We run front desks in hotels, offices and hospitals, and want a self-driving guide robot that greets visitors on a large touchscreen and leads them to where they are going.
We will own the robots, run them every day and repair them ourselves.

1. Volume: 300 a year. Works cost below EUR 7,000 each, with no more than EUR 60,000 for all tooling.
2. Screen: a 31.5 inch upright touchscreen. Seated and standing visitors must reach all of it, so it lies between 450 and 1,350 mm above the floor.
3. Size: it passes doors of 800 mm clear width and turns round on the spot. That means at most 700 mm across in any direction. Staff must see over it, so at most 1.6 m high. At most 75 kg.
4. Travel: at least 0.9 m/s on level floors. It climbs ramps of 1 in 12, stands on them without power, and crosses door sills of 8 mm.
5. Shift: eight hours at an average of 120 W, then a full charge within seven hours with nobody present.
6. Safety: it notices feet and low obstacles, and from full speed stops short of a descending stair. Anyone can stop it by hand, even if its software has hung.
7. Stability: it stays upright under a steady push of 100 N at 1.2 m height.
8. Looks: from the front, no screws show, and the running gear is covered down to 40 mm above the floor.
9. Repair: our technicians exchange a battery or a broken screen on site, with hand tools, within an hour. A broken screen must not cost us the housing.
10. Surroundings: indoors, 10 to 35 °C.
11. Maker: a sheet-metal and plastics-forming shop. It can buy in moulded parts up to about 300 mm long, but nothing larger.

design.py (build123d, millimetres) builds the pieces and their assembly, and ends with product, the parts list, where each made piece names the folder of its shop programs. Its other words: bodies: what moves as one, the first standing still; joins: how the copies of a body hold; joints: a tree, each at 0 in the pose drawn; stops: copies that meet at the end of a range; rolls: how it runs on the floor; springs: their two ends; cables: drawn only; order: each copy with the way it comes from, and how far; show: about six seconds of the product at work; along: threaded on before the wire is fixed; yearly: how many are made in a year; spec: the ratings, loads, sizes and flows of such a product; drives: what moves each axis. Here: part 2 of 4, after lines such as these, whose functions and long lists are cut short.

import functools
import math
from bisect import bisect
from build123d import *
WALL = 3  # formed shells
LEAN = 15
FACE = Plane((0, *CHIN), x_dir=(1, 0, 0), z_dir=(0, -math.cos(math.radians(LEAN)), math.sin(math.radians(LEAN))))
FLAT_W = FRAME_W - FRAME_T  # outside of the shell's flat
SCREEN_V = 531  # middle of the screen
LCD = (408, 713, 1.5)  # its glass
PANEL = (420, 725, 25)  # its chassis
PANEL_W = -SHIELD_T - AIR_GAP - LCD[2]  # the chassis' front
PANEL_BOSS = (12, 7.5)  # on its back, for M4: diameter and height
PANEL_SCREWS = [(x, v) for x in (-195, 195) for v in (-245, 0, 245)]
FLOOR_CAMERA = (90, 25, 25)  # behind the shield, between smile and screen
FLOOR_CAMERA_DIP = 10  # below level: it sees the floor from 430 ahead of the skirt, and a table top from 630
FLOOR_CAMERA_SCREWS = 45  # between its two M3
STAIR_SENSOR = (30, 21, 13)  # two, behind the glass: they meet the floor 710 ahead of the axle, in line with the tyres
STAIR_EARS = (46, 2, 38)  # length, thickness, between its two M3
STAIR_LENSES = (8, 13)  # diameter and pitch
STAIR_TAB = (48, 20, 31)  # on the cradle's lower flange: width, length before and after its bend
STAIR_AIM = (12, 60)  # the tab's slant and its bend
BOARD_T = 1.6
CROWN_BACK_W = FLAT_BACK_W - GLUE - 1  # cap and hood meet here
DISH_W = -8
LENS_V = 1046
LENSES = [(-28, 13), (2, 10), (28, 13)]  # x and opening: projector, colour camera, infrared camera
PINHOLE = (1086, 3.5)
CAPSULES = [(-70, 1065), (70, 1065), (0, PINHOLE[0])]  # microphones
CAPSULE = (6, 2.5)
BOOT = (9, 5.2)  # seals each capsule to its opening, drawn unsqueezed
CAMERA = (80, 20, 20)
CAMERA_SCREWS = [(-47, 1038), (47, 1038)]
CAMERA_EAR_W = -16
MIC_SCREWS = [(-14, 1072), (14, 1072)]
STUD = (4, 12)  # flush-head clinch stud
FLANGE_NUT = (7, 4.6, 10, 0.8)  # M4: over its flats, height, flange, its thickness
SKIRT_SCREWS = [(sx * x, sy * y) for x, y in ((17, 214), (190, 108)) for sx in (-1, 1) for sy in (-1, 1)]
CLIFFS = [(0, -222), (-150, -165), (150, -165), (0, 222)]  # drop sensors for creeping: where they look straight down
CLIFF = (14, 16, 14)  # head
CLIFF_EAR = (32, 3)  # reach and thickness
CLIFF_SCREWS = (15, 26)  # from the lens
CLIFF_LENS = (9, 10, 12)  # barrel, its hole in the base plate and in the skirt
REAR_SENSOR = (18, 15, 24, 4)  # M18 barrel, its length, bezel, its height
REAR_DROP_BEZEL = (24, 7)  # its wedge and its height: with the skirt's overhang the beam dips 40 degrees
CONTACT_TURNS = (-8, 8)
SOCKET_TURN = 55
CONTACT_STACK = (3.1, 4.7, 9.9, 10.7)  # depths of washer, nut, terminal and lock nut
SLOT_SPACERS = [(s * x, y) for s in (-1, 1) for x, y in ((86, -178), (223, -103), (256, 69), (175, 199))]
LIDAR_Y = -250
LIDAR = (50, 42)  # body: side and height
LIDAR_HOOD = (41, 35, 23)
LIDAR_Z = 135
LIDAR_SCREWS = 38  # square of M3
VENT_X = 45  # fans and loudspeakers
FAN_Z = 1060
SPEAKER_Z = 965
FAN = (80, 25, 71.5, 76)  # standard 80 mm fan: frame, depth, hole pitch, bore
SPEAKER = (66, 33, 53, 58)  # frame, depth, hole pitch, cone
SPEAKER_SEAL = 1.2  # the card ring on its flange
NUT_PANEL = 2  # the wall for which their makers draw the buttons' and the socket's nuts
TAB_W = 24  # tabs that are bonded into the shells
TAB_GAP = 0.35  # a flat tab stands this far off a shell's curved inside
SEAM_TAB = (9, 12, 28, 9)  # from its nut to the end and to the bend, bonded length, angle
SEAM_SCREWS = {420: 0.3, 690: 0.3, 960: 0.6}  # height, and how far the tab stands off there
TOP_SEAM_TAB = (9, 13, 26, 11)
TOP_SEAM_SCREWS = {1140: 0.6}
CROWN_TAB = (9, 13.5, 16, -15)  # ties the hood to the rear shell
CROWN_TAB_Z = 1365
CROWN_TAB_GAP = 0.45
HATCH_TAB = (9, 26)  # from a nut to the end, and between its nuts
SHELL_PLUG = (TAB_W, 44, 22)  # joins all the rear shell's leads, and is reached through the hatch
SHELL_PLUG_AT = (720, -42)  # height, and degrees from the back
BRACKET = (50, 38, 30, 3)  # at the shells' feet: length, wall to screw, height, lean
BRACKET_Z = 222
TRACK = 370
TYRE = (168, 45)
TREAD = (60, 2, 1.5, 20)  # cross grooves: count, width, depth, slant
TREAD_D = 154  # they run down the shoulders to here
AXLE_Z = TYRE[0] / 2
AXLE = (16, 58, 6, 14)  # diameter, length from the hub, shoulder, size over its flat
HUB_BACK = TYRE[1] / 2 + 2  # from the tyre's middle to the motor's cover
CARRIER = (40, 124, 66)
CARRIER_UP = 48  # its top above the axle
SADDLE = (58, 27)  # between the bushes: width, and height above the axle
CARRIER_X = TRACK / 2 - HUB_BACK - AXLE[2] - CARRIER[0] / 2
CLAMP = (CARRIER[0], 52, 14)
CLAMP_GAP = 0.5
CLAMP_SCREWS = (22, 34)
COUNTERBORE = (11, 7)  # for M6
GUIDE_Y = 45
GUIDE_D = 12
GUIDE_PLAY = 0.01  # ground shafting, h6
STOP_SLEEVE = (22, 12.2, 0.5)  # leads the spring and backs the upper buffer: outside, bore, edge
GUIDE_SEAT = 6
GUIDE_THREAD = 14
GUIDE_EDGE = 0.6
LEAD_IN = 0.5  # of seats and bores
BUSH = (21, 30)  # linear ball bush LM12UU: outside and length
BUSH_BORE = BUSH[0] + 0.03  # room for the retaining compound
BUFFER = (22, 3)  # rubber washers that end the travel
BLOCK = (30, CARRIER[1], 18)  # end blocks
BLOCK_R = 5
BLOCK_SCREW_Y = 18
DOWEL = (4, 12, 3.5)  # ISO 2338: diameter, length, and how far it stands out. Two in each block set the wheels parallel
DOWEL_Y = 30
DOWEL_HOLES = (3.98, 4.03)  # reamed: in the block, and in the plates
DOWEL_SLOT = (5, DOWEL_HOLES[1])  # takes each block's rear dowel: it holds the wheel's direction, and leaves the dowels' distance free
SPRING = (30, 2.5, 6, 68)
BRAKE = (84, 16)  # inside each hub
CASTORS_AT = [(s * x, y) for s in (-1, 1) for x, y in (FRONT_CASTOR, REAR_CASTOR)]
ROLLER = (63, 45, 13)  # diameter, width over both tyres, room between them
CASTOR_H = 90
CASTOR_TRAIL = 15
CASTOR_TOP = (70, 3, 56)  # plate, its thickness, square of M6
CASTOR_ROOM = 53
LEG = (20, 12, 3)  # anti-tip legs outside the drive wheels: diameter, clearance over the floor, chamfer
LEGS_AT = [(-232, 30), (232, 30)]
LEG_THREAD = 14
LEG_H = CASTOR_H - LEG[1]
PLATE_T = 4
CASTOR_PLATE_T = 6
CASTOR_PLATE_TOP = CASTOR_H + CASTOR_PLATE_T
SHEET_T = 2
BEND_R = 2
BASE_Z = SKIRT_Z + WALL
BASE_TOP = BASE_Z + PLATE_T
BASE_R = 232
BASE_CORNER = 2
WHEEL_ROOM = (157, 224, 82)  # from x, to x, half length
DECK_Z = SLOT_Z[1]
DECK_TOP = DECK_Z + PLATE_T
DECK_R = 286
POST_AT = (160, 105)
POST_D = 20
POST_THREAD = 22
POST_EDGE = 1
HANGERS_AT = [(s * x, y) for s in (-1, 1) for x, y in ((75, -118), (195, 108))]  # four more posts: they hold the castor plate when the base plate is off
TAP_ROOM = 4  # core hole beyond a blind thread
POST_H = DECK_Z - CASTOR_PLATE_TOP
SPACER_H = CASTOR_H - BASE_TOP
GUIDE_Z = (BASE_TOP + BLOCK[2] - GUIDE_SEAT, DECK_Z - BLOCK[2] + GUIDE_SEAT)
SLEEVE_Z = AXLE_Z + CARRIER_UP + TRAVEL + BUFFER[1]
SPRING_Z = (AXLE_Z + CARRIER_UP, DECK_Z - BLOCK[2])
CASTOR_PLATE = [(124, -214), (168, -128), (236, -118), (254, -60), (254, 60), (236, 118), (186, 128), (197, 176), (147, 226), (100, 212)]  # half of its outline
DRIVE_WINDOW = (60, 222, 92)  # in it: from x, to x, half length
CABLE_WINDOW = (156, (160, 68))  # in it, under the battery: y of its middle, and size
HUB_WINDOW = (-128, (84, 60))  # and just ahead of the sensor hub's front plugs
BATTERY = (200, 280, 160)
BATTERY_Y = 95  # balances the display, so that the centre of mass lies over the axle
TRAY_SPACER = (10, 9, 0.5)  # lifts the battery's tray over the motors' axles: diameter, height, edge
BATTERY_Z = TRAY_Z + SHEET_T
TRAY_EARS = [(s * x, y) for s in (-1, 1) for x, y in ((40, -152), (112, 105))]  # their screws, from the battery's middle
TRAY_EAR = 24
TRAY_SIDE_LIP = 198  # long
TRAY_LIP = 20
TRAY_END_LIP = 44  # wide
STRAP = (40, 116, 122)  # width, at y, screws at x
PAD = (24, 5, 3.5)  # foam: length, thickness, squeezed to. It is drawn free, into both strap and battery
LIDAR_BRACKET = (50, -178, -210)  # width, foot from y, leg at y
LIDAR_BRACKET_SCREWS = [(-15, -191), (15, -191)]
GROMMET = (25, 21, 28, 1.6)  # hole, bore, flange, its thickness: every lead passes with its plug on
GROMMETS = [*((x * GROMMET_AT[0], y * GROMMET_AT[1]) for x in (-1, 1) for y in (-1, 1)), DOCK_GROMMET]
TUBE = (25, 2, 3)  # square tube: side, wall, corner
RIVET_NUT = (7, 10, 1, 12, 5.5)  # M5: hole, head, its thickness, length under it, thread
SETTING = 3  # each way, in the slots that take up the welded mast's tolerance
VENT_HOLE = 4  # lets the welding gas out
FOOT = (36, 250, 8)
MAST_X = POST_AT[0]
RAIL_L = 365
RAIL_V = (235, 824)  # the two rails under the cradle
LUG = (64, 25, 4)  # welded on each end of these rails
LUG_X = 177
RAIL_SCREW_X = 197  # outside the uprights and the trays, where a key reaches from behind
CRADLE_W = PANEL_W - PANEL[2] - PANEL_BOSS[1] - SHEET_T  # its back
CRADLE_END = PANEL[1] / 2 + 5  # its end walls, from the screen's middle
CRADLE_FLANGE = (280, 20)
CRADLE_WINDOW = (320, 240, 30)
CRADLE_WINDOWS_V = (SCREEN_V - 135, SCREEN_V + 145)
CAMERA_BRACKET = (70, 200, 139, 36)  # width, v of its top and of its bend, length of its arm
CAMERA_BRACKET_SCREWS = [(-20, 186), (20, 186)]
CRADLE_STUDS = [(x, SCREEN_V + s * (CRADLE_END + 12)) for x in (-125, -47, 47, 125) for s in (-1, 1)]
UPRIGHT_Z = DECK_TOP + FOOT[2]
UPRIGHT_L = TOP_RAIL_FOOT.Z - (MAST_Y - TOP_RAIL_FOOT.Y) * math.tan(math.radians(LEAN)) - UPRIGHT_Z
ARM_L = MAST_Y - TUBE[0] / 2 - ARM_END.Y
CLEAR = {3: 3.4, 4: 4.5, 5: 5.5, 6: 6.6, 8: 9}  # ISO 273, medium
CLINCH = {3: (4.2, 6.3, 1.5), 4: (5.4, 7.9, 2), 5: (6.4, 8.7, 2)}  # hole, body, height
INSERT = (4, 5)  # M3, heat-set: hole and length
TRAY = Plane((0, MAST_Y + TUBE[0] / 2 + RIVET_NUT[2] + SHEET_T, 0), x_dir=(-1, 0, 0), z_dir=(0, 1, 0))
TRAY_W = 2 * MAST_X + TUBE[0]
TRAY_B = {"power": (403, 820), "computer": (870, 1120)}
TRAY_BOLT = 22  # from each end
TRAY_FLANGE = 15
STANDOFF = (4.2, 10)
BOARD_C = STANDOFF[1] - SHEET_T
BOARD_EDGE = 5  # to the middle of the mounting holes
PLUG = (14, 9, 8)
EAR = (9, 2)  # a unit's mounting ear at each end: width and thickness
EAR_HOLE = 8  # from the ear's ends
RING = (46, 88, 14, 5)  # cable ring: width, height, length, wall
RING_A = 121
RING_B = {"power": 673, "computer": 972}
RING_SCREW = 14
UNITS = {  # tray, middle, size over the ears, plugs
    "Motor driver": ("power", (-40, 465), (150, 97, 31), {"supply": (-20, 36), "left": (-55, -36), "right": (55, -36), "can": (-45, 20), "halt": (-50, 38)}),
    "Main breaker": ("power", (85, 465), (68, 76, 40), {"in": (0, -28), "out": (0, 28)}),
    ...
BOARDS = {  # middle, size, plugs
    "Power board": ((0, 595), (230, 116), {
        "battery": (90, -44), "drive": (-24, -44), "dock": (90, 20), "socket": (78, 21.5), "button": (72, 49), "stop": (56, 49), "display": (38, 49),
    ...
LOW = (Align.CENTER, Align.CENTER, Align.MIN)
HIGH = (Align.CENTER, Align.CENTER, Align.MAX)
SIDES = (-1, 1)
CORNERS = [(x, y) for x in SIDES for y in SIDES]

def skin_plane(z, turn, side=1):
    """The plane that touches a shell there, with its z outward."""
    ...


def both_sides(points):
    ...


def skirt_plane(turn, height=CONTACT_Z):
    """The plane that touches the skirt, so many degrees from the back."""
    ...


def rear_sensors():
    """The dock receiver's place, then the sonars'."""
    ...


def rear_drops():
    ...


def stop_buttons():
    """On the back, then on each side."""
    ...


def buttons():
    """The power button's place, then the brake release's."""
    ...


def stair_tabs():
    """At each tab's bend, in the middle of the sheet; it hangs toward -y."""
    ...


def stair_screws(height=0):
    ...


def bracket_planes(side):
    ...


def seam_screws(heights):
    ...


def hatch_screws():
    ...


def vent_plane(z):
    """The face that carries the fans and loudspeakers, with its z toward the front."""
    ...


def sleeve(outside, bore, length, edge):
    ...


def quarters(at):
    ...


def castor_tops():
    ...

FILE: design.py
def castor_screws():
    return [tuple((at * Pos(x, y)).position)[:2] for at in castor_tops() for x, y in quarters((CASTOR_TOP[2] / 2,) * 2)]


def tray_screws():
    return [(x, BATTERY_Y + y) for x, y in TRAY_EARS]


def block_screws():
    return quarters((CARRIER_X, BLOCK_SCREW_Y))


def dowel_holes():
    return [(s * CARRIER_X, -DOWEL_Y) for s in SIDES]


def dowel_slots():
    return [(s * CARRIER_X, DOWEL_Y) for s in SIDES]


def strap_screws():
    return [(s * STRAP[2], STRAP[1]) for s in SIDES]


def sensor_screws():
    """Of the drop sensors, then of their hub."""
    return [(x, y - math.copysign(reach, y)) for x, y in CLIFFS for reach in CLIFF_SCREWS] + unit_screws("Sensor hub")


def make_base_plate():
    with BuildPart() as plate:
        with BuildSketch() as plan:
            Circle(BASE_R)
            with GridLocations(2 * (WHEEL_ROOM[0] + 50), 0, 2, 1):  # the drive wheels
                RectangleRounded(100, 2 * WHEEL_ROOM[2], 10, mode=Mode.SUBTRACT)
            with Locations([(x, y + math.copysign(50, y)) for x, y in CASTORS_AT]):  # the castors' swing
                SlotCenterToCenter(100, 2 * CASTOR_ROOM, rotation=90, mode=Mode.SUBTRACT)
            fillet([corner for corner in plan.vertices() if math.isclose(Vector(corner).length, BASE_R, abs_tol=0.01)], BASE_CORNER)
            with GridLocations(90, 0, 2, 1):  # air for the motors and the battery
                SlotOverall(90, 50, rotation=90, mode=Mode.SUBTRACT)
            with Locations(dowel_slots()):
                SlotOverall(*DOWEL_SLOT, rotation=90, mode=Mode.SUBTRACT)
        extrude(amount=PLATE_T)
        for points, d in ((quarters(POST_AT), CLEAR[8]), (block_screws(), CLEAR[6]), (dowel_holes(), DOWEL_HOLES[1]),
                          (SKIRT_SCREWS, CLINCH[5][0]), (CLIFFS, CLIFF_LENS[1]), (sensor_screws(), 3)):  # the last M3
            with Locations(points):
                Hole(d / 2)
    return plate.part


def make_castor_plate():
    inner, outer, half = DRIVE_WINDOW
    with BuildPart() as plate:
        with BuildSketch() as plan:
            Polygon(both_sides(CASTOR_PLATE), align=None)
            fillet(plan.vertices(), 10)
            with GridLocations(inner + outer, 0, 2, 1):
                RectangleRounded(outer - inner, 2 * half, 10, mode=Mode.SUBTRACT)
            for y, size in (CABLE_WINDOW, HUB_WINDOW):
                with Locations((0, y)):
                    RectangleRounded(*size, 20, mode=Mode.SUBTRACT)
        extrude(amount=CASTOR_PLATE_T)
        for points, d in ((quarters(POST_AT) + HANGERS_AT, CLEAR[8]), (LEGS_AT, CLEAR[6]), (castor_screws(), 6), (tray_screws() + LIDAR_BRACKET_SCREWS, 5)):  # the last M6 and M5
            with Locations(points):
                Hole(d / 2)
    return plate.part


def make_deck():
    with BuildPart() as plate:
        with BuildSketch():
            Circle(DECK_R)
            with Locations((0, BATTERY_Y)):
                RectangleRounded(BATTERY[0] + 4, BATTERY[1] + 4, 4, mode=Mode.SUBTRACT)
            with Locations(dowel_slots()):
                SlotOverall(*DOWEL_SLOT, rotation=90, mode=Mode.SUBTRACT)
        extrude(amount=PLATE_T)
        for points, d in ((quarters(POST_AT) + HANGERS_AT, CLEAR[8]), (block_screws(), CLEAR[6]), (dowel_holes(), DOWEL_HOLES[1]), (GROMMETS, GROMMET[0]),
                          (strap_screws(), CLINCH[5][0]), (SLOT_SPACERS + bracket_screws(), CLINCH[4][0])):
            with Locations(points):
                Hole(d / 2)
    return plate.part


def make_post():
    with BuildPart() as post:
        Cylinder(POST_D / 2, POST_H, align=LOW)
        chamfer(post.edges().filter_by(GeomType.CIRCLE), POST_EDGE)
        for end in (Plane.XY.offset(POST_H), -Plane.XY):
            with Locations(end):
                Hole(4, POST_THREAD)  # M8
                Hole(6.8 / 2, POST_THREAD + TAP_ROOM)
    return post.part


def make_anti_tip_leg():
    diameter, _, edge = LEG
    with BuildPart() as leg:
        Cylinder(diameter / 2, LEG_H, align=LOW)
        chamfer(leg.edges().filter_by(GeomType.CIRCLE).sort_by(Axis.Z)[0], edge)
        chamfer(leg.edges().filter_by(GeomType.CIRCLE).sort_by(Axis.Z)[-1], LEAD_IN)
        with Locations((0, 0, LEG_H)):
            Hole(3, LEG_THREAD)  # M6
            Hole(2.5, LEG_THREAD + TAP_ROOM)
    return leg.part


def make_post_spacer():
    return sleeve(POST_D, CLEAR[8], SPACER_H, POST_EDGE)


def make_tray_spacer():
    return sleeve(TRAY_SPACER[0], CLEAR[5], *TRAY_SPACER[1:])


# ================================================================ suspension
def carrier_side():
    _, long, high = CARRIER
    with BuildSketch() as side:
        with Locations((0, CARRIER_UP - high / 2)):
            Rectangle(long, high)
        with Locations((0, AXLE[0] / 2 - AXLE[3] + CLAMP_GAP - 15)):  # room for the clamp
            RectangleRounded(CLAMP[1] + 14, 30, 7, mode=Mode.SUBTRACT)
        with Locations((0, SADDLE[1] + 15)):
            RectangleRounded(SADDLE[0], 30, 7, mode=Mode.SUBTRACT)
        corners = side.vertices().group_by(Axis.X)
        fillet(corners[0] + corners[-1], 2)
    return side.sketch


def make_carrier():
    """About the axle, which lies along x. The guides stand ahead of it and behind it."""
    thick, _, high = CARRIER
    with BuildPart() as carrier:
        extrude(Plane.YZ * carrier_side(), thick / 2, both=True)
        with Locations(Plane.YZ):
            Hole(AXLE[0] / 2)
        for face in (Plane.XY.offset(CARRIER_UP), Plane((0, 0, CARRIER_UP - high), z_dir=(0, 0, -1), x_dir=(1, 0, 0))):
            with Locations(face), GridLocations(0, 2 * GUIDE_Y, 1, 2):
                CounterSinkHole(BUSH_BORE / 2, BUSH_BORE / 2 + LEAD_IN, high, 90)
        with Locations((0, 0, SADDLE[1])), GridLocations(*CLAMP_SCREWS, 2, 2):
            CounterBoreHole(CLEAR[6] / 2, COUNTERBORE[0] / 2, COUNTERBORE[1], high)
    return carrier.part


def make_axle_clamp():
    with BuildPart() as clamp:
        Box(*CLAMP, align=LOW)
        fillet(clamp.edges().filter_by(Axis.Y), 0.5)
        with GridLocations(*CLAMP_SCREWS, 2, 2):
            Hole(3)  # M6
    return clamp.part


def make_end_block():
    """Lies with z = 0 on the base plate, or turned over under the deck."""
    with BuildPart() as block:
        with BuildSketch():
            RectangleRounded(*BLOCK[:2], BLOCK_R)
        extrude(amount=BLOCK[2])
        with Locations(-Plane.XY), GridLocations(0, 2 * GUIDE_Y, 1, 2):
            CounterBoreHole(CLEAR[6] / 2, COUNTERBORE[0] / 2, COUNTERBORE[1], BLOCK[2])
        with Locations((0, 0, BLOCK[2])):
            with GridLocations(0, 2 * GUIDE_Y, 1, 2):
                CounterSinkHole(GUIDE_D / 2, GUIDE_D / 2 + LEAD_IN, GUIDE_SEAT, 90)
            with GridLocations(0, 2 * BLOCK_SCREW_Y, 1, 2):
                Hole(3)  # M6
            with GridLocations(0, 2 * DOWEL_Y, 1, 2):
                Hole(DOWEL_HOLES[0] / 2)
    return block.part


def make_stop_sleeve():
    return sleeve(*STOP_SLEEVE[:2], SPRING_Z[1] - SLEEVE_Z, STOP_SLEEVE[2])


def make_guide():
    length = GUIDE_Z[1] - GUIDE_Z[0]
    with BuildPart() as guide:
        Cylinder((GUIDE_D - GUIDE_PLAY) / 2, length, align=LOW)
        chamfer(guide.edges().filter_by(GeomType.CIRCLE), GUIDE_EDGE)
        for end in (Plane.XY.offset(length), -Plane.XY):
            with Locations(end):
                Hole(3, GUIDE_THREAD)  # M6
                Hole(2.5, GUIDE_THREAD + TAP_ROOM)
    return guide.part


def make_spring():
    return sleeve(SPRING[0], SPRING[0] - 2 * SPRING[1], SPRING_Z[1] - SPRING_Z[0], 0)


def make_bush():
    return sleeve(BUSH[0], GUIDE_D + 0.04, BUSH[1], 0.4)


def make_buffer():
    return sleeve(BUFFER[0], GUIDE_D - 0.5, BUFFER[1], 0)


# ================================================================ bent sheet
def bent(*points):
    """The section of a bent sheet, from the corners of its middle line."""
    corners = [Vector(p) for p in points]
    ways = [(b - a).normalized() for a, b in zip(corners, corners[1:])]
    sideways = [Vector(-way.Y, way.X) * SHEET_T / 2 for way in ways]
    shifts = [sideways[0], *((a + b) / (1 + a.normalized().dot(b.normalized())) for a, b in zip(sideways, sideways[1:])), sideways[-1]]
    with BuildSketch() as section:
        Polygon(*(p - s for p, s in zip(corners, shifts)), *(p + s for p, s in zip(corners[::-1], shifts[::-1])), align=None)
        for corner, shift, before, after in zip(corners[1:], shifts[1:], ways, ways[1:]):
            inward = shift * math.copysign(1, before.cross(after).Z)
            fillet(section.vertices().sort_by_distance(corner + inward)[0], BEND_R)
            fillet(section.vertices().sort_by_distance(corner - inward)[0], BEND_R + SHEET_T)
    return section.sketch


def make_battery_tray():
    """About the battery's middle, with its underside on z = 0."""
    floor, top = SHEET_T / 2, SHEET_T / 2 + TRAY_LIP
    lip, end = (size / 2 + BEND_R + SHEET_T / 2 for size in BATTERY[:2])
    with BuildPart() as tray:
        with BuildSketch():
            Rectangle(*BATTERY[:2])
            for x, y in TRAY_EARS:
                root = (0, y) if abs(x) > BATTERY[0] / 2 else (x, 0)
                SlotCenterPoint((Vector(x, y) + root) / 2, (x, y), TRAY_EAR)
        extrude(amount=SHEET_T)
        extrude(Plane.XZ.offset(BATTERY[1] / 2) * bent((-lip, top), (-lip, floor), (lip, floor), (lip, top)), TRAY_SIDE_LIP, dir=(0, 1, 0))
        extrude(Plane.YZ * bent((-end, top), (-end, floor), (end, floor), (end, top)), TRAY_END_LIP / 2, both=True)
        with Locations(TRAY_EARS):
            Hole(CLEAR[5] / 2)
    return tray.part


def make_battery_strap():
    """Stands with z = 0 on the deck."""
    leg, foot, top = BATTERY[0] / 2 + BEND_R + SHEET_T / 2, STRAP[2] + 10, BATTERY_Z + BATTERY[2] + PAD[2] - DECK_TOP + SHEET_T / 2
    with BuildPart() as strap:
        extrude(Plane.XZ * bent((-foot, SHEET_T / 2), (-leg, SHEET_T / 2), (-leg, top), (leg, top), (leg, SHEET_T / 2), (foot, SHEET_T / 2)), STRAP[0] / 2, both=True)
        with GridLocations(2 * STRAP[2], 0, 2, 1):
            Hole(CLEAR[5] / 2, SHEET_T + 1)
    return strap.part


def make_battery_pad():
    with BuildPart() as pad:
        with BuildSketch():
            RectangleRounded(PAD[0], STRAP[0] - 3, 3)
        extrude(amount=PAD[1])
    return pad.part


def make_lidar_bracket():
    """Stands with z = 0 on the castor plate."""
    width, foot, leg = LIDAR_BRACKET
    shelf = LIDAR_Z - CASTOR_PLATE_TOP - SHEET_T / 2
    with BuildPart() as bracket:
        extrude(Plane.YZ * bent((foot, SHEET_T / 2), (leg, SHEET_T / 2), (leg, shelf), (LIDAR_Y - LIDAR[0] / 2, shelf)), width / 2, both=True)
        with BuildSketch():
            with Locations(LIDAR_BRACKET_SCREWS):
                Circle(CLEAR[5] / 2)
            with Locations((0, LIDAR_Y)), GridLocations(LIDAR_SCREWS, LIDAR_SCREWS, 2, 2):
                Circle(CLEAR[3] / 2)
        extrude(amount=shelf + SHEET_T, mode=Mode.SUBTRACT)
    return bracket.part


def bracket_places():
    """On the deck, with y out through the shell and the origin under the leg's outer face at the nut."""
    places = []
    for at in bracket_planes(-1) + bracket_planes(1):
        leg = at.origin - at.z_dir * (WALL + TAB_GAP)
        places.append(Location((leg.X, leg.Y, DECK_TOP), (0, 0, math.degrees(math.atan2(-at.z_dir.X, at.z_dir.Y)))))
    return places


def bracket_screws():
    return [tuple((at * Pos(0, -BRACKET[1])).position)[:2] for at in bracket_places()]


def bracket_nut():
    """The leg's outer face at its hole."""
    return Location((0, 0, BRACKET_Z - DECK_TOP + (WALL + TAB_GAP) * math.sin(math.radians(BRACKET[3]))), (-90 - BRACKET[3], 0, 0))


def make_shell_bracket():
    length, screw, height, lean = BRACKET
    middle = (bracket_nut() * Pos(0, 0, -SHEET_T / 2)).position
    leg = [(middle.Y + (z - middle.Z) * math.tan(math.radians(lean)), z) for z in (SHEET_T / 2, height)]
    with BuildPart() as bracket:
        extrude(Plane.YZ * bent((-length, SHEET_T / 2), *leg), TAB_W / 2, both=True)
        with BuildSketch(), Locations((0, -screw)):
            SlotCenterToCenter(2 * SETTING, CLEAR[4], rotation=90)
        extrude(amount=SHEET_T, mode=Mode.SUBTRACT)
        with Locations(bracket_nut()):
            Hole(CLINCH[4][0] / 2, SHEET_T + 1)
    return bracket.part


def bent_tab(end, bend, bonded, angle):
    """Its outer face lies on z = 0 at the nut; the bent end is bonded."""
    corner = Vector(bend, -SHEET_T / 2)
    with BuildPart() as tab:
        extrude(Plane.XZ * bent((-end, -SHEET_T / 2), corner, corner + Vector(bonded, 0).rotate(Axis.Z, -angle)), TAB_W / 2, both=True)
        Hole(CLINCH[4][0] / 2)
    return tab.part


def make_seam_tab():
    return bent_tab(*SEAM_TAB)


def make_top_seam_tab():
    return bent_tab(*TOP_SEAM_TAB)


def make_crown_tab():
    return bent_tab(*CROWN_TAB)


def make_hatch_tab():
    end, pitch = HATCH_TAB
    with BuildPart() as tab:
        with BuildSketch(), Locations((0, pitch / 2)):
            RectangleRounded(TAB_W, pitch + 2 * end, 4)
            with GridLocations(0, pitch, 1, 2):
                Circle(CLINCH[4][0] / 2, mode=Mode.SUBTRACT)
        extrude(amount=SHEET_T)
    return tab.part


def camera_arm():
    """In the shield's coordinates, at the bracket's bend: z along the floor camera's view."""
    return Location((0, CAMERA_BRACKET[2], CRADLE_W - SHEET_T / 2), (LEAN + FLOOR_CAMERA_DIP, 0, 0))


def floor_camera_screws():
    return [camera_arm() * Location((s * FLOOR_CAMERA_SCREWS / 2, SHEET_T / 2, CAMERA_BRACKET[3] - FLOOR_CAMERA[2] / 2), (-90, 0, 0)) for s in SIDES]


def make_camera_bracket():
    """In the shield's coordinates: it lies on the cradle's back, and the floor camera hangs under its arm."""
    width, top, _, arm = CAMERA_BRACKET
    bend, tip = camera_arm().position, (camera_arm() * Pos(0, 0, arm)).position
    with BuildPart() as bracket:
        extrude(Plane.YZ * bent((top, bend.Z), (bend.Y, bend.Z), (tip.Y, tip.Z)), width / 2, both=True)
        with Locations([(x, v, CRADLE_W) for x, v in CAMERA_BRACKET_SCREWS]):
            Hole(CLEAR[4] / 2, SHEET_T + 1)
        with Locations(floor_camera_screws()):
            Hole(CLEAR[3] / 2, SHEET_T + 1)
    return bracket.part


def cradle_screws():
    return [(s * RAIL_SCREW_X, v) for s in SIDES for v in RAIL_V]


def display_screws():
    return [(x, SCREEN_V + v) for x, v in PANEL_SCREWS]


def make_display_cradle():
    """In the shield's coordinates: it lies on the display's back, with a flange at each end for the frame's studs."""
    back, front = CRADLE_W + SHEET_T / 2, FLAT_W - SHEET_T / 2
    low, high, flange = SCREEN_V - CRADLE_END, SCREEN_V + CRADLE_END, CRADLE_FLANGE[1]
    width, root, length = STAIR_TAB
    tab = Plane.YZ * bent((root, 0), (0, 0), Vector(-length, 0).rotate(Axis.Z, STAIR_AIM[1]))
    with BuildPart() as cradle:
        with BuildSketch(Plane.XY.offset(CRADLE_W)), Locations((0, SCREEN_V)):
            RectangleRounded(PANEL[0], 2 * (CRADLE_END - 8), 10)
        extrude(amount=SHEET_T)
        extrude(Plane.YZ * bent((low - flange, front), (low, front), (low, back), (high, back), (high, front), (high + flange, front)), CRADLE_FLANGE[0] / 2, both=True)
        for at in stair_tabs():
            extrude(at * tab, width / 2, both=True)
        with BuildSketch():
            with Locations([(0, v) for v in CRADLE_WINDOWS_V]):
                RectangleRounded(*CRADLE_WINDOW)
            for points, d in ((cradle_screws(), CLINCH[5][0]), (CAMERA_BRACKET_SCREWS, CLINCH[4][0]), (CRADLE_STUDS, CLEAR[4]),
                              (display_screws(), CLEAR[5])):  # the last M4, with room to centre the screen
                with Locations(points):
                    Circle(d / 2)
        extrude(amount=CRADLE_W, mode=Mode.SUBTRACT)
        with Locations(stair_screws()):
            Hole(CLINCH[3][0] / 2, SHEET_T + 1)
    return cradle.part


def ear_holes(name):
    length, width, _ = UNITS[name][2]
    return quarters(((length - EAR[0]) / 2, width / 2 - EAR_HOLE))


def unit_screws(name):
    a, b = UNITS[name][1]
    return [(a + x, b + y) for x, y in ear_holes(name)]


def board_holes(name):
    """The power board has six, since its heavy plugs are pushed hard."""
    length, width = BOARDS[name][1]
    columns = (-1, 0, 1) if length > 150 else SIDES
    return [(x * (length / 2 - BOARD_EDGE), y * (width / 2 - BOARD_EDGE)) for x in columns for y in SIDES]


def standoffs():
    return [(a + x, b + y) for name, ((a, b), _, _) in BOARDS.items() for x, y in board_holes(name)]


def tray_bolts(which):
    return [(s * MAST_X, b) for s in SIDES for b in (TRAY_B[which][0] + TRAY_BOLT, TRAY_B[which][1] - TRAY_BOLT)]


def ring_screws(which):
    return [(s * RING_A + k * RING_SCREW, RING_B[which]) for s in SIDES for k in SIDES]


def tray_unit_screws(which):
    return [at for name, unit in UNITS.items() if unit[0] == which for at in unit_screws(name)]


def equipment_tray(which):
    low, high = TRAY_B[which]
    with BuildPart() as tray:
        extrude(Plane.YZ * bent((low, TRAY_FLANGE), (low, -SHEET_T / 2), (high, -SHEET_T / 2), (high, TRAY_FLANGE)), TRAY_W / 2, both=True)
        for points, d in ((tray_bolts(which), CLEAR[6]), (tray_unit_screws(which), CLINCH[3][0]), (ring_screws(which), CLEAR[3]),
                          (standoffs() if which == "power" else [], STANDOFF[0])):
            if points:
                with Locations(points):
                    Hole(d / 2, SHEET_T + 1)
    return tray.part


def make_power_tray():
    return equipment_tray("power")


def make_computer_tray():
    return equipment_tray("computer")

def make_cable_ring():
    width, height, length, wall = RING
    with BuildPart() as ring:
        with BuildSketch(Plane.XZ):
            with Locations((0, height / 2)):
                RectangleRounded(width, height, 5)
            with Locations((0, (height + 9 - wall) / 2)):
                RectangleRounded(width - 2 * wall, height - 9 - wall, 3, mode=Mode.SUBTRACT)
            with Locations((0, height)):  # the cables are pressed in through this slit
                Rectangle(3, 4 * wall, mode=Mode.SUBTRACT)
        extrude(amount=length / 2, both=True)
        with GridLocations(2 * RING_SCREW, 0, 2, 1):
            Hole(2.3 / 2, 12)
    return ring.part


def circuit_board(name):
    with BuildPart() as board:
        with BuildSketch():
            RectangleRounded(*BOARDS[name][1], 3)
            with Locations(board_holes(name)):
                Circle(3.2 / 2, mode=Mode.SUBTRACT)
        extrude(amount=BOARD_T)
    return board.part


def make_power_board():
    return circuit_board("Power board")


def make_controller_board():
    return circuit_board("Controller board")


# ================================================================ welded mast
def tube(length, mitre=0):
    """Square tube along z from 0; its far end is cut so that it is shorter on +y."""
    side, wall, corner = TUBE
    with BuildPart() as piece:
        with BuildSketch():
            RectangleRounded(side, side, corner)
            RectangleRounded(side - 2 * wall, side - 2 * wall, corner - wall, mode=Mode.SUBTRACT)
        extrude(amount=length + side)
        split(bisect_by=Plane(Location((0, 0, length), (-mitre, 0, 0))), keep=Keep.BOTTOM)
    return piece.part


def upright_holes():
    return [b - UPRIGHT_Z for which in TRAY_B for _, b in tray_bolts(which)[:2]]


def make_upright():
    with BuildPart() as upright:
        add(tube(UPRIGHT_L, LEAN))
        with Locations([Plane((0, TUBE[0] / 2, z), z_dir=(0, 1, 0)) for z in upright_holes()]):
            Hole(RIVET_NUT[0] / 2, TUBE[1] + 1)
    return upright.part


def make_arm():
    with BuildPart() as arm:
        add(tube(ARM_L, LEAN))
        with Locations(Plane.YZ.shift_origin((0, 0, ARM_L / 2))):  # vent
            Hole(VENT_HOLE / 2)
    return arm.part


def make_rail():
    return tube(RAIL_L)


def make_rail_lug():
    with BuildPart() as lug:
        with BuildSketch():
            RectangleRounded(*LUG[:2], 4)
            with Locations((RAIL_SCREW_X - LUG_X, 0)):
                SlotCenterToCenter(2 * SETTING, CLEAR[5], rotation=90, mode=Mode.SUBTRACT)
        extrude(amount=LUG[2])
    return lug.part


def make_mast_foot():
    with BuildPart() as foot:
        with BuildSketch():
            RectangleRounded(*FOOT[:2], 6)
            with GridLocations(0, 2 * POST_AT[1], 1, 2):
                Circle(CLEAR[8] / 2, mode=Mode.SUBTRACT)
        extrude(amount=FOOT[2])
    return foot.part


# ================================================================ bought: hub motor, along x with its axle toward -x
def tyre_section(inset=0):
    with BuildSketch() as section:
        with Locations((0, 135 / 2)):
            Rectangle(TYRE[1] - 2 * inset, (TYRE[0] - 135) / 2 - inset, align=(Align.CENTER, Align.MIN))
        fillet(section.vertices().group_by(Axis.Y)[-1], 14 - inset)
        if not inset:
            with Locations((0, TYRE[0] / 2)), GridLocations(12, 0, 2, 1):
                Rectangle(TREAD[1], 2 * TREAD[2], mode=Mode.SUBTRACT)
    return section.sketch


def make_motor_tyre():
    count, width, depth, slant = TREAD
    with BuildPart() as tyre:
        revolve(tyre_section(), Axis.X)
        with Locations(Plane.YZ), PolarLocations(TYRE[0] / 2, count):
            Box(TYRE[0] - TREAD_D, width, TYRE[1] + 10, rotation=(slant, 0, 0), mode=Mode.SUBTRACT)
        revolve(tyre_section(depth), Axis.X)
    return tyre.part


def make_motor_hub():
    """The rotor: cap, magnet ring and screwed cover, on two sealed bearings."""
    half, bore = TYRE[1] / 2, AXLE[0] / 2 + 0.05
    with BuildPart() as hub:
        with BuildSketch(Plane.XY):
            Polygon((half + 11, 0), (half + 11, 55), (half, 62), (half, 67.5), (-HUB_BACK, 67.5), (-HUB_BACK, bore), (-HUB_BACK + 10, bore),
                    (-HUB_BACK + 10, 20), (-HUB_BACK + 3, 22), (-HUB_BACK + 3, 59), (half - 2, 59), (half + 7, 52), (half + 7, 20),
                    (half - 4, 18), (half - 4, bore), (half + 7, bore), (half + 7, 0), align=None)
        revolve(axis=Axis.X)
        with BuildSketch(Plane.YZ.offset(half + 11)):  # five sunk fields in the cap
            with PolarLocations(34, 5):
                Trapezoid(36, 28, 65, rotation=90)
        extrude(amount=-1, mode=Mode.SUBTRACT)
        with Locations(Plane.YZ.offset(-HUB_BACK)), PolarLocations(59, 6):  # the cover's screws
            Cylinder(4, 1.5, align=HIGH)
            with Locations((0, 0, -1.5)), PolarLocations(0, 2, angular_range=180):
                Box(5, 1, 2, mode=Mode.SUBTRACT)
    return hub.part


def make_motor_stator():
    diameter, length, shoulder, flat = AXLE
    with BuildPart() as stator:
        with BuildSketch(Plane.XY):
            Polygon((-HUB_BACK - length, 4), (-HUB_BACK - length, diameter / 2), (-HUB_BACK - shoulder, diameter / 2), (-HUB_BACK - shoulder, 17),
                    (-HUB_BACK - 0.3, 22.5), (-HUB_BACK - 0.3, diameter / 2), (-HUB_BACK + 10.1, diameter / 2), (-HUB_BACK + 10.1, 12), (-2, 12), (-2, 36),
                    (-16, 36), (-16, 58), (16, 58), (16, BRAKE[0] / 2 + 1), (2, BRAKE[0] / 2 + 1), (2, 12), (TYRE[1] / 2 - 4.1, 12), (TYRE[1] / 2 - 4.1, diameter / 2),
                    (TYRE[1] / 2 + 6, diameter / 2), (TYRE[1] / 2 + 6, 0), (-HUB_BACK - length + 4, 0), (-HUB_BACK - length + 4, 4), align=None)
        revolve(axis=Axis.X)
        with Locations((-HUB_BACK - shoulder, 0, diameter / 2 - flat)):
            Box(length, diameter, 4, align=(Align.MAX, Align.CENTER, Align.MAX), mode=Mode.SUBTRACT)
    return stator.part


def make_motor_brake():
    """Screwed to the stator's web. Its springs, coil and the disc that turns with the hub are left out"""
    with BuildPart() as brake:
        with BuildSketch(Plane.YZ.offset(2)):
            Circle(BRAKE[0] / 2)
            Circle(12, mode=Mode.SUBTRACT)
        extrude(amount=BRAKE[1])
    return brake.part


# ================================================================ bought: castor, its top at z = 0 and its rollers trailing at +y
def make_castor_top():
    side, thick, holes = CASTOR_TOP
    with BuildPart() as top:
        with BuildSketch():
            RectangleRounded(side, side, 6)
            with GridLocations(holes, holes, 2, 2):
                Circle(CLEAR[6] / 2, mode=Mode.SUBTRACT)
        extrude(amount=-thick)
        with Locations((0, 0, -thick)):  # upper ball race and king pin
            Cylinder(24, 6, align=HIGH)
            Cylinder(6, 15, align=HIGH)
        with Locations((0, 0, -thick - 12.1)):
            Cylinder(10, 3, align=HIGH)
    return top.part


def make_castor_fork():
    race, axle = -CASTOR_TOP[1] - 6.05, ROLLER[0] / 2 - CASTOR_H
    with BuildPart() as fork:
        with BuildSketch(Plane.YZ):  # the leg between the rollers is their thread guard too
            with Locations((CASTOR_TRAIL, axle)):
                Circle(18)
            with Locations((0, race - 8)):
                Rectangle(44, 4)
            make_hull()
        extrude(amount=ROLLER[2] / 2 - 0.3, both=True)
        with Locations((0, 0, race)):
            Cylinder(25, 12, align=HIGH)
            Hole(6.05, 12)
        with Locations((0, 0, race - 6)):
            Cylinder(10.5, 3.5, align=HIGH, mode=Mode.SUBTRACT)
        with Locations(Plane.YZ.shift_origin((0, CASTOR_TRAIL, axle))):
            Hole(4.05)
    return fork.part


def make_castor_rollers():
    diameter, width, between = ROLLER
    with BuildPart() as rollers:
        with BuildSketch(Plane.XY) as section:
            with GridLocations((width + between) / 2, 0, 2, 1):
                Rectangle((width - between) / 2, diameter / 2, align=(Align.CENTER, Align.MIN))
            fillet(section.vertices().group_by(Axis.Y)[-1], 3)
            with Locations((0, 16)), GridLocations(width, 0, 2, 1):
                Rectangle(6, 14, mode=Mode.SUBTRACT)
            Rectangle(width, 4, align=(Align.CENTER, Align.MIN))
        revolve(axis=Axis.X)
    return rollers.part


# ================================================================ bought: electrics
def plug(at):
    """A keyed socket with its plug pushed in."""
    with BuildPart() as piece:
        Box(*PLUG, align=LOW)
        with Locations((0, PLUG[1] / 2, 0)):
            Box(4, 3, PLUG[2] - 2, align=LOW)
    return at * piece.part


def battery_plugs():
    return {"supply": (-85, 55), "data": (60, 55)}


def make_battery():
    with BuildPart() as battery:
        Box(*BATTERY, align=LOW)
        fillet(battery.edges().filter_by(Axis.Z), 6)
        with Locations((0, 0, BATTERY[2])), GridLocations(0, 90, 1, 1):  # sunk grip
            Box(100, 26, 40, mode=Mode.SUBTRACT)
            Box(100, 10, 8, align=HIGH)
        add([plug(Pos(x, y, BATTERY[2])) for x, y in battery_plugs().values()])
    return battery.part


def unit(name, fins=0):
    """A cased unit that stands on a tray, with two holes for M3 in each ear."""
    _, _, (length, width, height), plugs = UNITS[name]
    with BuildPart() as case:
        with BuildSketch():
            RectangleRounded(length, width, 4)
            with Locations(ear_holes(name)):
                Circle(CLEAR[3] / 2, mode=Mode.SUBTRACT)
        extrude(amount=EAR[1])
        with BuildSketch():
            RectangleRounded(length - 2 * EAR[0], width, 4)
        extrude(amount=height)
        if fins:
            with Locations((0, 0, height)), GridLocations(8, 0, fins, 1):
                Box(5, width - 46, 16, mode=Mode.SUBTRACT)
        add([plug(Pos(a, b, height)) for a, b in plugs.values()])
    return case.part


def make_motor_driver():
    return unit("Motor driver", 8)


def make_main_breaker():
    with BuildPart() as breaker:
        add(unit("Main breaker"))
        with Locations((0, 0, UNITS["Main breaker"][2][2])):  # its handle
            Box(34, 22, 4, align=LOW)
            Box(30, 6, 14, align=LOW, rotation=(-20, 0, 0))
    return breaker.part


def make_navigation_computer():
    return unit("Navigation computer", 13)


def make_interface_computer():
    return unit("Interface computer", 17)


def make_amplifier():
    return unit("Amplifier")


def make_router():
    return unit("Router")


def make_brake_battery():
    return unit("Brake battery")


def make_sensor_hub():
    return unit("Sensor hub")


def display_plugs():
    return {"supply": (-110, SCREEN_V + 110), "video": (110, SCREEN_V + 110), "touch": (110, SCREEN_V + 70), "tail": (0, SCREEN_V + 250)}


def make_touchscreen():
    with BuildPart() as glass:
        with Locations((0, 0, PANEL_W)):
            Box(*LCD, align=LOW)
    return glass.part


def make_display_chassis():
    """Backlight, video board and touch controller."""
    back = PANEL_W - PANEL[2]
    with BuildPart() as chassis:
        with Locations((0, 0, PANEL_W)):
            Box(*PANEL, align=HIGH)
        add([plug(Location((x, v - SCREEN_V, back), (180, 0, 0))) for x, v in display_plugs().values()])
        with Locations([Location((x, v, back - PANEL_BOSS[1]), (180, 0, 0)) for x, v in PANEL_SCREWS]):
            Cylinder(PANEL_BOSS[0] / 2, PANEL_BOSS[1], align=HIGH)
            Hole(2, 8)  # M4
    return chassis.part


def make_floor_camera():
    """About the middle of its top; it looks along z."""
    _, high, deep = FLOOR_CAMERA
    with BuildPart() as camera:
        Box(*FLOOR_CAMERA, align=(Align.CENTER, Align.MAX, Align.CENTER))
        fillet(camera.edges().filter_by(Axis.Z), 6)
        with Locations((0, -high / 2, deep / 2)), GridLocations(25, 0, 3, 1):  # two imagers and the projector
            Hole(5, 1)
        with Locations(Rot(-90, 0, 0)), GridLocations(FLOOR_CAMERA_SCREWS, 0, 2, 1):
            Hole(1.5, 5)  # M3
        add(plug(Location((0, -high / 2, -deep / 2), (180, 0, 0))))
    return camera.part


def make_cliff_sensor():
    """Stands on the base plate and looks down through it; its ear points along y."""
    reach, thick = CLIFF_EAR
    with BuildPart() as sensor:
        Box(*CLIFF, align=LOW)
        Box(CLIFF[0], reach, thick, align=(Align.CENTER, Align.MIN, Align.MIN))
        Cylinder(CLIFF_LENS[0] / 2, PLATE_T, align=HIGH)
        with Locations([(0, y) for y in CLIFF_SCREWS]):
            Hole(CLEAR[3] / 2)
        add(plug(Pos(0, 0, CLIFF[2])))
    return sensor.part


def make_stair_sensor():
    """Stands on z = 0 and looks along z."""
    length, thick, pitch = STAIR_EARS
    _, width, height = STAIR_SENSOR
    with BuildPart() as sensor:
        with BuildSketch():
            RectangleRounded(length, width, 4)
            with GridLocations(pitch, 0, 2, 1):
                Circle(CLEAR[3] / 2, mode=Mode.SUBTRACT)
        extrude(amount=thick)
        with BuildSketch():
            RectangleRounded(*STAIR_SENSOR[:2], 4)
        extrude(amount=height)
        with Locations((0, 0, height)), GridLocations(STAIR_LENSES[1], 0, 2, 1):
            Hole(STAIR_LENSES[0] / 2, 1)
        add(plug(Location((0, -width / 2, PLUG[1] / 2 + 0.5), (90, 0, 0))))
    return sensor.part


def rear_sensor(wedge, height):
    """Its bezel lies on the skirt at z = 0, and turns its face so many degrees down."""
    barrel, length, bezel, _ = REAR_SENSOR
    with BuildPart() as sensor:
        Cylinder(bezel / 2, 2 * height, align=LOW)
        split(bisect_by=Plane(Location((0, 0, height), (wedge, 0, 0))), keep=Keep.BOTTOM)
        Cylinder(barrel / 2, length, align=HIGH)
        add(plug(Location((0, 0, -length), (180, 0, 0))))
    return sensor.part


def level_sensor():
    """Its bezel makes up for the skirt's overhang."""
    return rear_sensor(Vector(0, 0, -1).get_angle(rear_sensors()[0].z_dir) - 90, REAR_SENSOR[3])


def make_sonar():
    return level_sensor()


def make_dock_receiver():
    return level_sensor()


def make_rear_drop_sensor():
    return rear_sensor(*REAR_DROP_BEZEL)


def make_sensor_nut():
    return hexagon_nut(REAR_SENSOR[0], 24, -4)


def make_shell_plug():
    """Both halves, mated, in their holder, which lies on z = 0."""
    width, length, height = SHELL_PLUG
    with BuildPart() as pair:
        Box(*SHELL_PLUG, align=HIGH)
        with Locations((0, -length / 8, -height)):  # the latch
            Box(width / 3, length / 2, 3, align=HIGH)
    return pair.part


def make_lidar():  # under its hood
    with BuildPart() as lidar:
        with BuildSketch():
            RectangleRounded(LIDAR[0], LIDAR[0], 5)
        extrude(amount=LIDAR[1])
        with Locations((0, 0, LIDAR[1])):
            Cone(LIDAR_HOOD[0] / 2, LIDAR_HOOD[1] / 2, LIDAR_HOOD[2], align=LOW)
        add([plug(Location((s * 10, LIDAR[0] / 2, 20), (-90, 0, 0))) for s in SIDES])
        with GridLocations(LIDAR_SCREWS, LIDAR_SCREWS, 2, 2):
            Hole(1.5, 6)  # M3
    return lidar.part


def make_camera():  # behind its lenses
    front = DISH_W - 0.5
    with BuildPart() as camera:
        with Locations((0, LENS_V, front)):
            Box(*CAMERA, align=HIGH)
        for x, opening in LENSES:
            with Locations((x, LENS_V, front)):
                Cylinder(opening / 2 - 0.9, 4, align=LOW)
        with BuildSketch(Plane.XY.offset(CAMERA_EAR_W)):
            with Locations((0, CAMERA_SCREWS[0][1])):
                SlotCenterToCenter(2 * CAMERA_SCREWS[1][0], 8)
            with Locations(CAMERA_SCREWS):
                Circle(1.6, mode=Mode.SUBTRACT)
        extrude(amount=-1.5)
        add(plug(Location((20, LENS_V, front - CAMERA[2]), (180, 0, 0))))
    return camera.part


def make_microphone_array():
    with BuildPart() as array:
        with BuildSketch(Plane.XY.offset(CROWN_BACK_W)):
            with Locations((0, 1068)):
                RectangleRounded(160, 16, 3)
            with Locations((0, PINHOLE[0] - 6)):
                RectangleRounded(12, 19, 3)
            with Locations(MIC_SCREWS):
                Circle(1.2, mode=Mode.SUBTRACT)
        extrude(amount=-BOARD_T)
        with Locations([(x, v, CROWN_BACK_W) for x, v in CAPSULES]):
            Cylinder(CAPSULE[0] / 2, CAPSULE[1], align=LOW)
        add(plug(Location((-35, 1067, CROWN_BACK_W - BOARD_T), (180, 0, 0))))
    return array.part


def make_microphone_boot():
    return sleeve(BOOT[0], CAPSULE[0], BOOT[1], 0)


def make_fan_frame():
    side, deep, pitch, bore = FAN
    with BuildPart() as frame:
        with BuildSketch(Plane.XY, Plane.XY.offset(deep - 4)):
            RectangleRounded(side, side, 3.5)
        extrude(amount=4)
        Cylinder(side / 2 - 0.2, deep, align=LOW)
        Hole(bore / 2 + 0.2)
        Cylinder(17.5, 3, align=LOW)  # the motor's base, its shaft and its struts
        Cylinder(1.5, deep - 5, align=LOW)
        with PolarLocations(28, 4):
            Box(22, 4, 3, align=LOW)
        with GridLocations(pitch, pitch, 2, 2):
            Hole(4.3 / 2)
    return frame.part


def make_fan_rotor():
    _, deep, _, bore = FAN
    with BuildPart() as rotor:
        with Locations((0, 0, deep / 2 + 1.5)):
            with PolarLocations(27, 7):
                Box(22, 24, 1.2, rotation=(40, 0, 0))
            Cylinder(bore / 2 - 1, deep, mode=Mode.INTERSECT)
            Cylinder(17.5, deep - 3.6)
        Hole(1.55, deep - 4)
    return rotor.part


def make_speaker_frame():
    """Its flange lies on z = 0, and it sounds toward +z."""
    side, deep, pitch, cone = SPEAKER
    with BuildPart() as frame:
        with BuildSketch(Plane.XZ):
            Polygon((0, -19), (25.5, -19), (cone / 2 + 0.9, 0), (cone / 2 + 0.9, 0.8), (cone / 2, 0.8), (24.6, -18.2), (0, -18.2), align=None)
        revolve(axis=Axis.Z)
        with PolarLocations(27.25, 4), Locations((0, 0, -9.1)):
            Box(12, 25.6, 9.5, mode=Mode.SUBTRACT)
        with BuildSketch():
            Circle(side / 2)
            with GridLocations(pitch, pitch, 2, 2):
                Circle(3.6)
            make_hull()
            Circle(cone / 2, mode=Mode.SUBTRACT)
            with GridLocations(pitch, pitch, 2, 2):
                Circle(1.8, mode=Mode.SUBTRACT)
        extrude(amount=0.8)
        with Locations((0, 0, -19), (0, 0, 3 - deep)):  # the magnet's plates and pole
            Cylinder(21.5, 3, align=HIGH)
        with Locations((0, 0, -deep)):
            Cylinder(9, 14, align=LOW)
    return frame.part


def make_speaker_magnet():
    with BuildPart() as magnet:
        add(Pos(0, 0, -30) * sleeve(45, 22, 8, 0.5))
    return magnet.part


def make_speaker_cone():
    side, _, pitch, size = SPEAKER
    with BuildPart() as cone:
        with BuildSketch(Plane.XZ):
            with BuildLine():
                for z in (0.8, 1.2):
                    Line((30.5, z), (28.5, z))
                    ThreePointArc((28.5, z), (25.85, z + 1.85), (23.2, z))
                    Line((23.2, z), (9.6, z - 16.5))
                    ThreePointArc((9.6, z - 16.5), (4.8, z - 14), (0, z - 13.1))
                Line((30.5, 0.8), (30.5, 1.2))
                Line((0, -12.3), (0, -11.9))
            make_face()
        revolve(axis=Axis.Z)
        with BuildSketch(Plane.XY.offset(0.8)):
            Circle(side / 2 - 0.5)
            Circle(size / 2 + 0.5, mode=Mode.SUBTRACT)
        extrude(amount=SPEAKER_SEAL)
    return cone.part


def make_speaker_tags():
    with BuildPart() as tags:
        with Locations((0, -21.6, -19)):
            Box(10, 2.8, 1, align=(Align.CENTER, Align.MAX, Align.MAX))
        with Locations((0, -21.6, -20)), GridLocations(6, 0, 2, 1):
            Box(2.4, 8.1, 0.5, align=(Align.CENTER, Align.MAX, Align.MAX))
    return tags.part


def make_stop_body():
    with BuildPart() as body:
        Cylinder(29.5 / 2, 11, align=LOW)
        fillet(body.edges().group_by(Axis.Z)[-1], 1.2)
        Cylinder(11, 13, align=HIGH)
        with Locations((0, 0, 11)):
            Hole(9.15, 6)
    return body.part


def make_stop_head():
    with BuildPart() as head:
        with Locations((0, 0, 20)):
            Cylinder(20, 19, align=LOW)
        fillet(head.edges().group_by(Axis.Z)[-1], 9.5)
        fillet(head.edges().group_by(Axis.Z)[0], 1.5)
        with Locations((0, 0, 10.2)):
            Cylinder(9, 26, align=LOW)
    return head.part


def make_stop_nut():
    with BuildPart() as nut:
        with Locations((0, 0, -NUT_PANEL)):
            Cylinder(14.5, 6, align=HIGH)
        with PolarLocations(14.5, 12):
            Hole(1.45)
        Hole(11)
    return nut.part


def make_stop_contacts():
    with BuildPart() as contacts:
        with BuildSketch(Plane.XY.offset(-13)):
            RectangleRounded(29.5, 29.5, 2)
        extrude(amount=-6)
        with Locations((0, 0, -19)), GridLocations(10, 0, 2, 1):
            Box(9.7, 38, 28, align=HIGH)
    return contacts.part


def make_button_body(tags=3):
    with BuildPart() as body:
        Cylinder(12.5, 2.2, align=LOW)
        chamfer(body.edges().sort_by(Axis.Z)[-1], 0.8)
        Cylinder(11, 16, align=HIGH)
        Cylinder(10, 30, align=HIGH)
        with Locations((0, 0, -30)), GridLocations(5.5, 0, tags, 1):
            Box(0.5, 2.8, 7, align=HIGH)
        with Locations((0, 0, 2.2)):
            Hole(8.6, 5.6)
    return body.part


def make_button_cap():
    with BuildPart() as cap:
        with Locations((0, 0, -0.3)):
            Cylinder(8.5, 2.8, align=LOW)
        fillet(cap.edges().sort_by(Axis.Z)[-1], 0.25)
    return cap.part


def hexagon_nut(bore, flats, height, z=0):
    with BuildPart() as nut:
        with BuildSketch(Plane.XY.offset(z)):
            RegularPolygon(flats / 2, 6, major_radius=False)
            Circle(bore / 2, mode=Mode.SUBTRACT)
        extrude(amount=height)
    return nut.part


def make_button_nut():
    return hexagon_nut(22.08, 25, -3, -NUT_PANEL)


def make_socket_shell():
    """GX16, three pins: plus, minus and pilot. Its flange lies behind the wall, at z = 0."""
    with BuildPart() as shell:
        Cylinder(8, 11.5, align=LOW)
        chamfer(shell.edges().sort_by(Axis.Z)[-1], 0.4)
        Cylinder(9.5, 2.5, align=HIGH)
        Cylinder(8, 7.5, align=HIGH)
        Hole(6.6)
        with Locations((0, 6.6, 0)):  # for the plug's key
            Box(2.2, 1.2, 12, align=LOW, mode=Mode.SUBTRACT)
    return shell.part


def make_socket_insert():
    with BuildPart() as insert:
        with Locations((0, 0, 1)):
            Cylinder(6.6, 8.5, align=HIGH)
        with PolarLocations(3.8, 3, 150):
            Hole(1)
    return insert.part


def make_socket_pins():
    with BuildPart() as pins:
        with Locations((0, 0, -12)), PolarLocations(3.8, 3, 150):
            Cylinder(1, 21.5, align=LOW)
            Hole(0.64, 4)  # solder cups
    return pins.part


def make_socket_nut():
    return hexagon_nut(16.08, 18, 2, NUT_PANEL)


def make_grommet():
    """Its slit fingers snap under the deck."""
    hole, bore, flange, thick = GROMMET
    with BuildPart() as grommet:
        with BuildSketch(Plane.XZ):
            Polygon((bore / 2, -3), (hole / 2 - 0.4, -3), (hole / 2 + 0.5, -0.1), (hole / 2 - 0.1, -0.1), (hole / 2 - 0.1, PLATE_T),
                    (flange / 2, PLATE_T), (flange / 2, PLATE_T + thick), (bore / 2, PLATE_T + thick), align=None)
        revolve(axis=Axis.Z)
        with Locations((0, 0, PLATE_T)), PolarLocations(0, 4, angular_range=180):
            Box(flange, 2, 8, align=HIGH, mode=Mode.SUBTRACT)
    return grommet.part


# ================================================================ bought: fasteners
def make_screw(standard, d, length):
    head = {"ISO4762": {6: (10, 6), 8: (13, 8)}, "ISO10642": {3: (6.7, 1.86), 4: (8.96, 2.48)},
            "ISO7380": {3: (5.7, 1.65), 4: (7.6, 2.2), 5: (9.5, 2.75), 6: (10.5, 3.3), 8: (14, 4.4)},
            "TAPPING": {2.2: (4.2, 1.8), 2.9: (5.5, 2.4), 3.5: (7, 2.6)}}
    across, high = head[standard][d]
    with BuildPart() as screw:
        Cylinder(d / 2, length, align=HIGH)
        if standard == "ISO10642":
            Cone(d / 2, across / 2, high, align=HIGH)
        else:
            Cylinder(across / 2, high, align=LOW)
            if standard == "ISO4762":
                chamfer(screw.edges().group_by(Axis.Z)[-1], d / 12)
            else:
                fillet(screw.edges().group_by(Axis.Z)[-1], 0.8 * high)
        with BuildSketch(Plane.XY.offset(0 if standard == "ISO10642" else high)):
            if standard == "TAPPING":
                with PolarLocations(0, 2, angular_range=180):
                    Rectangle(0.8 * d, 0.2 * d)
            else:
                RegularPolygon(d * (0.4 if standard == "ISO4762" else 0.32), 6, major_radius=False)
        extrude(amount=-0.55 * high, mode=Mode.SUBTRACT)
    return screw.part


def make_clinch_nut(d):
    hole, body, height = CLINCH[d]
    with BuildPart() as nut:
        Cylinder(body / 2, height, align=LOW)
        Cylinder(hole / 2, 0.9, align=HIGH)
        Hole(d / 2)
    return nut.part


def make_rivet_nut():  # without the collar that folds behind the wall
    hole, head, thick, length, threaded = RIVET_NUT
    with BuildPart() as nut:
        Cylinder(head / 2, thick, align=LOW)
        Cylinder(hole / 2, length, align=HIGH)
        Hole(2.5)
        Hole(2.8, length - threaded)
        Cylinder(2.8, thick, align=LOW, mode=Mode.SUBTRACT)
    return nut.part


def make_insert():
    with BuildPart() as insert:
        Cylinder(INSERT[0] / 2, INSERT[1], align=HIGH)
        Hole(1.5)
    return insert.part


def make_dowel():
    with BuildPart() as pin:
        Cylinder(DOWEL[0] / 2, DOWEL[1], align=LOW)
        chamfer(pin.edges().filter_by(GeomType.CIRCLE), 0.4)
    return pin.part


def make_stud():  # its head, which is pressed flush into the sheet, is left out
    with BuildPart() as stud:
        Cylinder(STUD[0] / 2, STUD[1], align=LOW)
        chamfer(stud.edges().sort_by(Axis.Z)[-1], 0.48)
    return stud.part


def make_flange_nut():
    flats, height, flange, thick = FLANGE_NUT
    with BuildPart() as nut:
        add(hexagon_nut(STUD[0], flats, height))
        add(sleeve(flange, STUD[0], thick, 0))
    return nut.part


def make_standoff():
    return sleeve(STANDOFF[0], 3, STANDOFF[1], 0)


def make_contact_washer():
    return sleeve(12, 6.4, 1.6, 0)


def make_contact_nut():
    return hexagon_nut(6, 10, 5.2)


def make_ring_terminal():
    with BuildPart() as terminal:
        with BuildSketch():
            Circle(5.5)
            Rectangle(5, 12, align=(Align.CENTER, Align.MAX))
            Circle(3.2, mode=Mode.SUBTRACT)
        extrude(amount=0.8)
        with Locations(Location((0, -11, 2.8), (90, 0, 0))):
            Cylinder(2.8, 10, align=LOW)
    return terminal.part


# ================================================================ places
OVER = Rot(180, 0, 0)
DRIVES = {"left": Location(), "right": Rot(0, 0, 180)}  # the robot's own left lies at +x
ON_FACE, ON_TRAY = FACE.location, TRAY.location
VENTS = [(s * VENT_X, 0) for s in (1, -1)]
STOPS_AT = [at.location for at in stop_buttons()]
BUTTON_AT, RELEASE_AT = (at.location for at in buttons())
CONTACTS_AT = [skirt_plane(turn).location for turn in CONTACT_TURNS]
SOCKET_AT = skirt_plane(SOCKET_TURN).location * Pos(0, 0, -WALL - 0.2)
HOLLOW = 0.4  # a flat nut stands this far off a shell's curved inside
SENSORS_AT = [at.location for at in rear_sensors()]
DROPS_AT = [at.location for at in rear_drops()]
SHELL_PLUG_ON = skin_plane(*SHELL_PLUG_AT).location * Pos(0, 0, -WALL - TAB_GAP)
FLOOR_CAMERA_AT = ON_FACE * camera_arm() * Pos(0, -SHEET_T / 2, CAMERA_BRACKET[3] - FLOOR_CAMERA[2] / 2)


def at_height(points, z, turned=Location()):
    return [Pos(x, y, z) * turned for x, y in points]


def in_drives(places):
    return [turn * Pos(CARRIER_X, 0, 0) * at for turn in DRIVES.values() for at in places]


def on_guides(z, turned=Location()):
    return at_height([(0, s * GUIDE_Y) for s in SIDES], z, turned)


def on_seam(heights):
    """heights: how far the tab stands off at each."""
    return [at.location * Location((0, 0, -WALL - gap), (0, 0, 90 + 90 * s)) for at, (s, gap) in zip(seam_screws(heights), ((s, gap) for s in SIDES for gap in heights.values()))]


def on_contacts(layer):
    return [at * Pos(0, 0, -CONTACT_STACK[layer]) * OVER for at in CONTACTS_AT]


def on_vents(z, pitch, height):
    return [vent_plane(z).location * Pos(x + dx * pitch / 2, dy * pitch / 2, height) for x, _ in VENTS for dx, dy in CORNERS]


if __name__ == "__main__":
    wheels = [turn * Pos(TRACK / 2, 0, AXLE_Z) for turn in DRIVES.values()]
    castors = at_height(CASTORS_AT, CASTOR_H)
    clamp_z = AXLE_Z + AXLE[0] / 2 - AXLE[3] - CLAMP[2]
    carrier_top = AXLE_Z + CARRIER_UP
    seam_tabs, top_tabs = on_seam(SEAM_SCREWS), on_seam(TOP_SEAM_SCREWS)
    crown_tab = skin_plane(CROWN_TAB_Z, 0).location * Location((0, 0, -WALL - CROWN_TAB_GAP), (0, 0, 90))
    hatch_tabs = [at.location * Location((0, 0, -WALL - HOLLOW), (0, 0, 90 - 90 * up)) for at, (up, _) in zip(hatch_screws(), CORNERS)]
    shell_nuts = [at * bracket_nut() for at in bracket_places()[4:]] + seam_tabs + top_tabs + [crown_tab] + [at * Pos(0, HATCH_TAB[1]) for at in hatch_tabs] + hatch_tabs
    tray_places = tray_bolts("power") + tray_bolts("computer")
    unit_places = tray_unit_screws("power") + tray_unit_screws("computer")
    ring_places = ring_screws("power") + ring_screws("computer")
    fans = [vent_plane(FAN_Z).location * Pos(x, 0, 0) for x, _ in VENTS]
    speakers = [vent_plane(SPEAKER_Z).location * Pos(x, 0, 2) * Rot(0, 180, 0) for x, _ in VENTS]
    along_x = Rot(0, 90, 0) * Pos(0, 0, -RAIL_L / 2)

    def many(piece, places, frame=Location()):
        return [frame * at * piece for at in places]

    def on_tray_at(name):
        return ON_TRAY * (Pos(*UNITS[name][1], 0) if name in UNITS else Pos(*BOARDS[name][0], BOARD_C))

    assembly = Compound(children=[
        Pos(0, 0, BASE_Z) * make_base_plate(),  # Base plate-1
        *many(make_clinch_nut(5), at_height(SKIRT_SCREWS, BASE_TOP)),  # Skirt nut
        *many(make_cliff_sensor(), [Location((x, y, BASE_TOP), (0, 0, 180 * (y > 0))) for x, y in CLIFFS]),  # Cliff sensor
        Pos(*UNITS["Sensor hub"][1], BASE_TOP) * make_sensor_hub(),  # Sensor hub-1
        *many(make_screw("ISO7380", 3, 6), at_height(sensor_screws()[:8], BASE_TOP + CLIFF_EAR[1]) + at_height(sensor_screws()[8:], BASE_TOP + EAR[1])),  # Sensor screw
        *many(make_motor_stator(), wheels),  # Motor stator
        *many(make_motor_brake(), wheels),  # Motor brake
        *many(make_motor_hub(), wheels),  # Motor hub
        *many(make_motor_tyre(), wheels),  # Motor tyre
        *many(make_carrier(), in_drives([Pos(0, 0, AXLE_Z)])),  # Carrier
        *many(make_axle_clamp(), in_drives([Pos(0, 0, clamp_z)])),  # Axle clamp
        *many(make_screw("ISO4762", 6, 40), in_drives(at_height(quarters([v / 2 for v in CLAMP_SCREWS]), AXLE_Z + SADDLE[1] - COUNTERBORE[1]))),  # Clamp screw
        *many(make_bush(), in_drives(on_guides(carrier_top - BUSH[1]) + on_guides(carrier_top - CARRIER[2]))),  # Bush
        *many(make_guide(), in_drives(on_guides(GUIDE_Z[0]))),  # Guide
        *many(make_spring(), in_drives(on_guides(SPRING_Z[0]))),  # Spring
        *many(make_stop_sleeve(), in_drives(on_guides(SLEEVE_Z))),  # Stop sleeve
        *many(make_buffer(), in_drives(on_guides(SLEEVE_Z - BUFFER[1]) + on_guides(GUIDE_Z[0] + GUIDE_SEAT))),  # Buffer
        *many(make_end_block(), in_drives([Pos(0, 0, BASE_TOP), Pos(0, 0, DECK_Z) * OVER])),  # End block
        *many(make_dowel(), in_drives([Pos(0, s * DOWEL_Y, z) for z in (BASE_TOP - DOWEL[2], DECK_Z + DOWEL[2] - DOWEL[1]) for s in SIDES])),  # Dowel
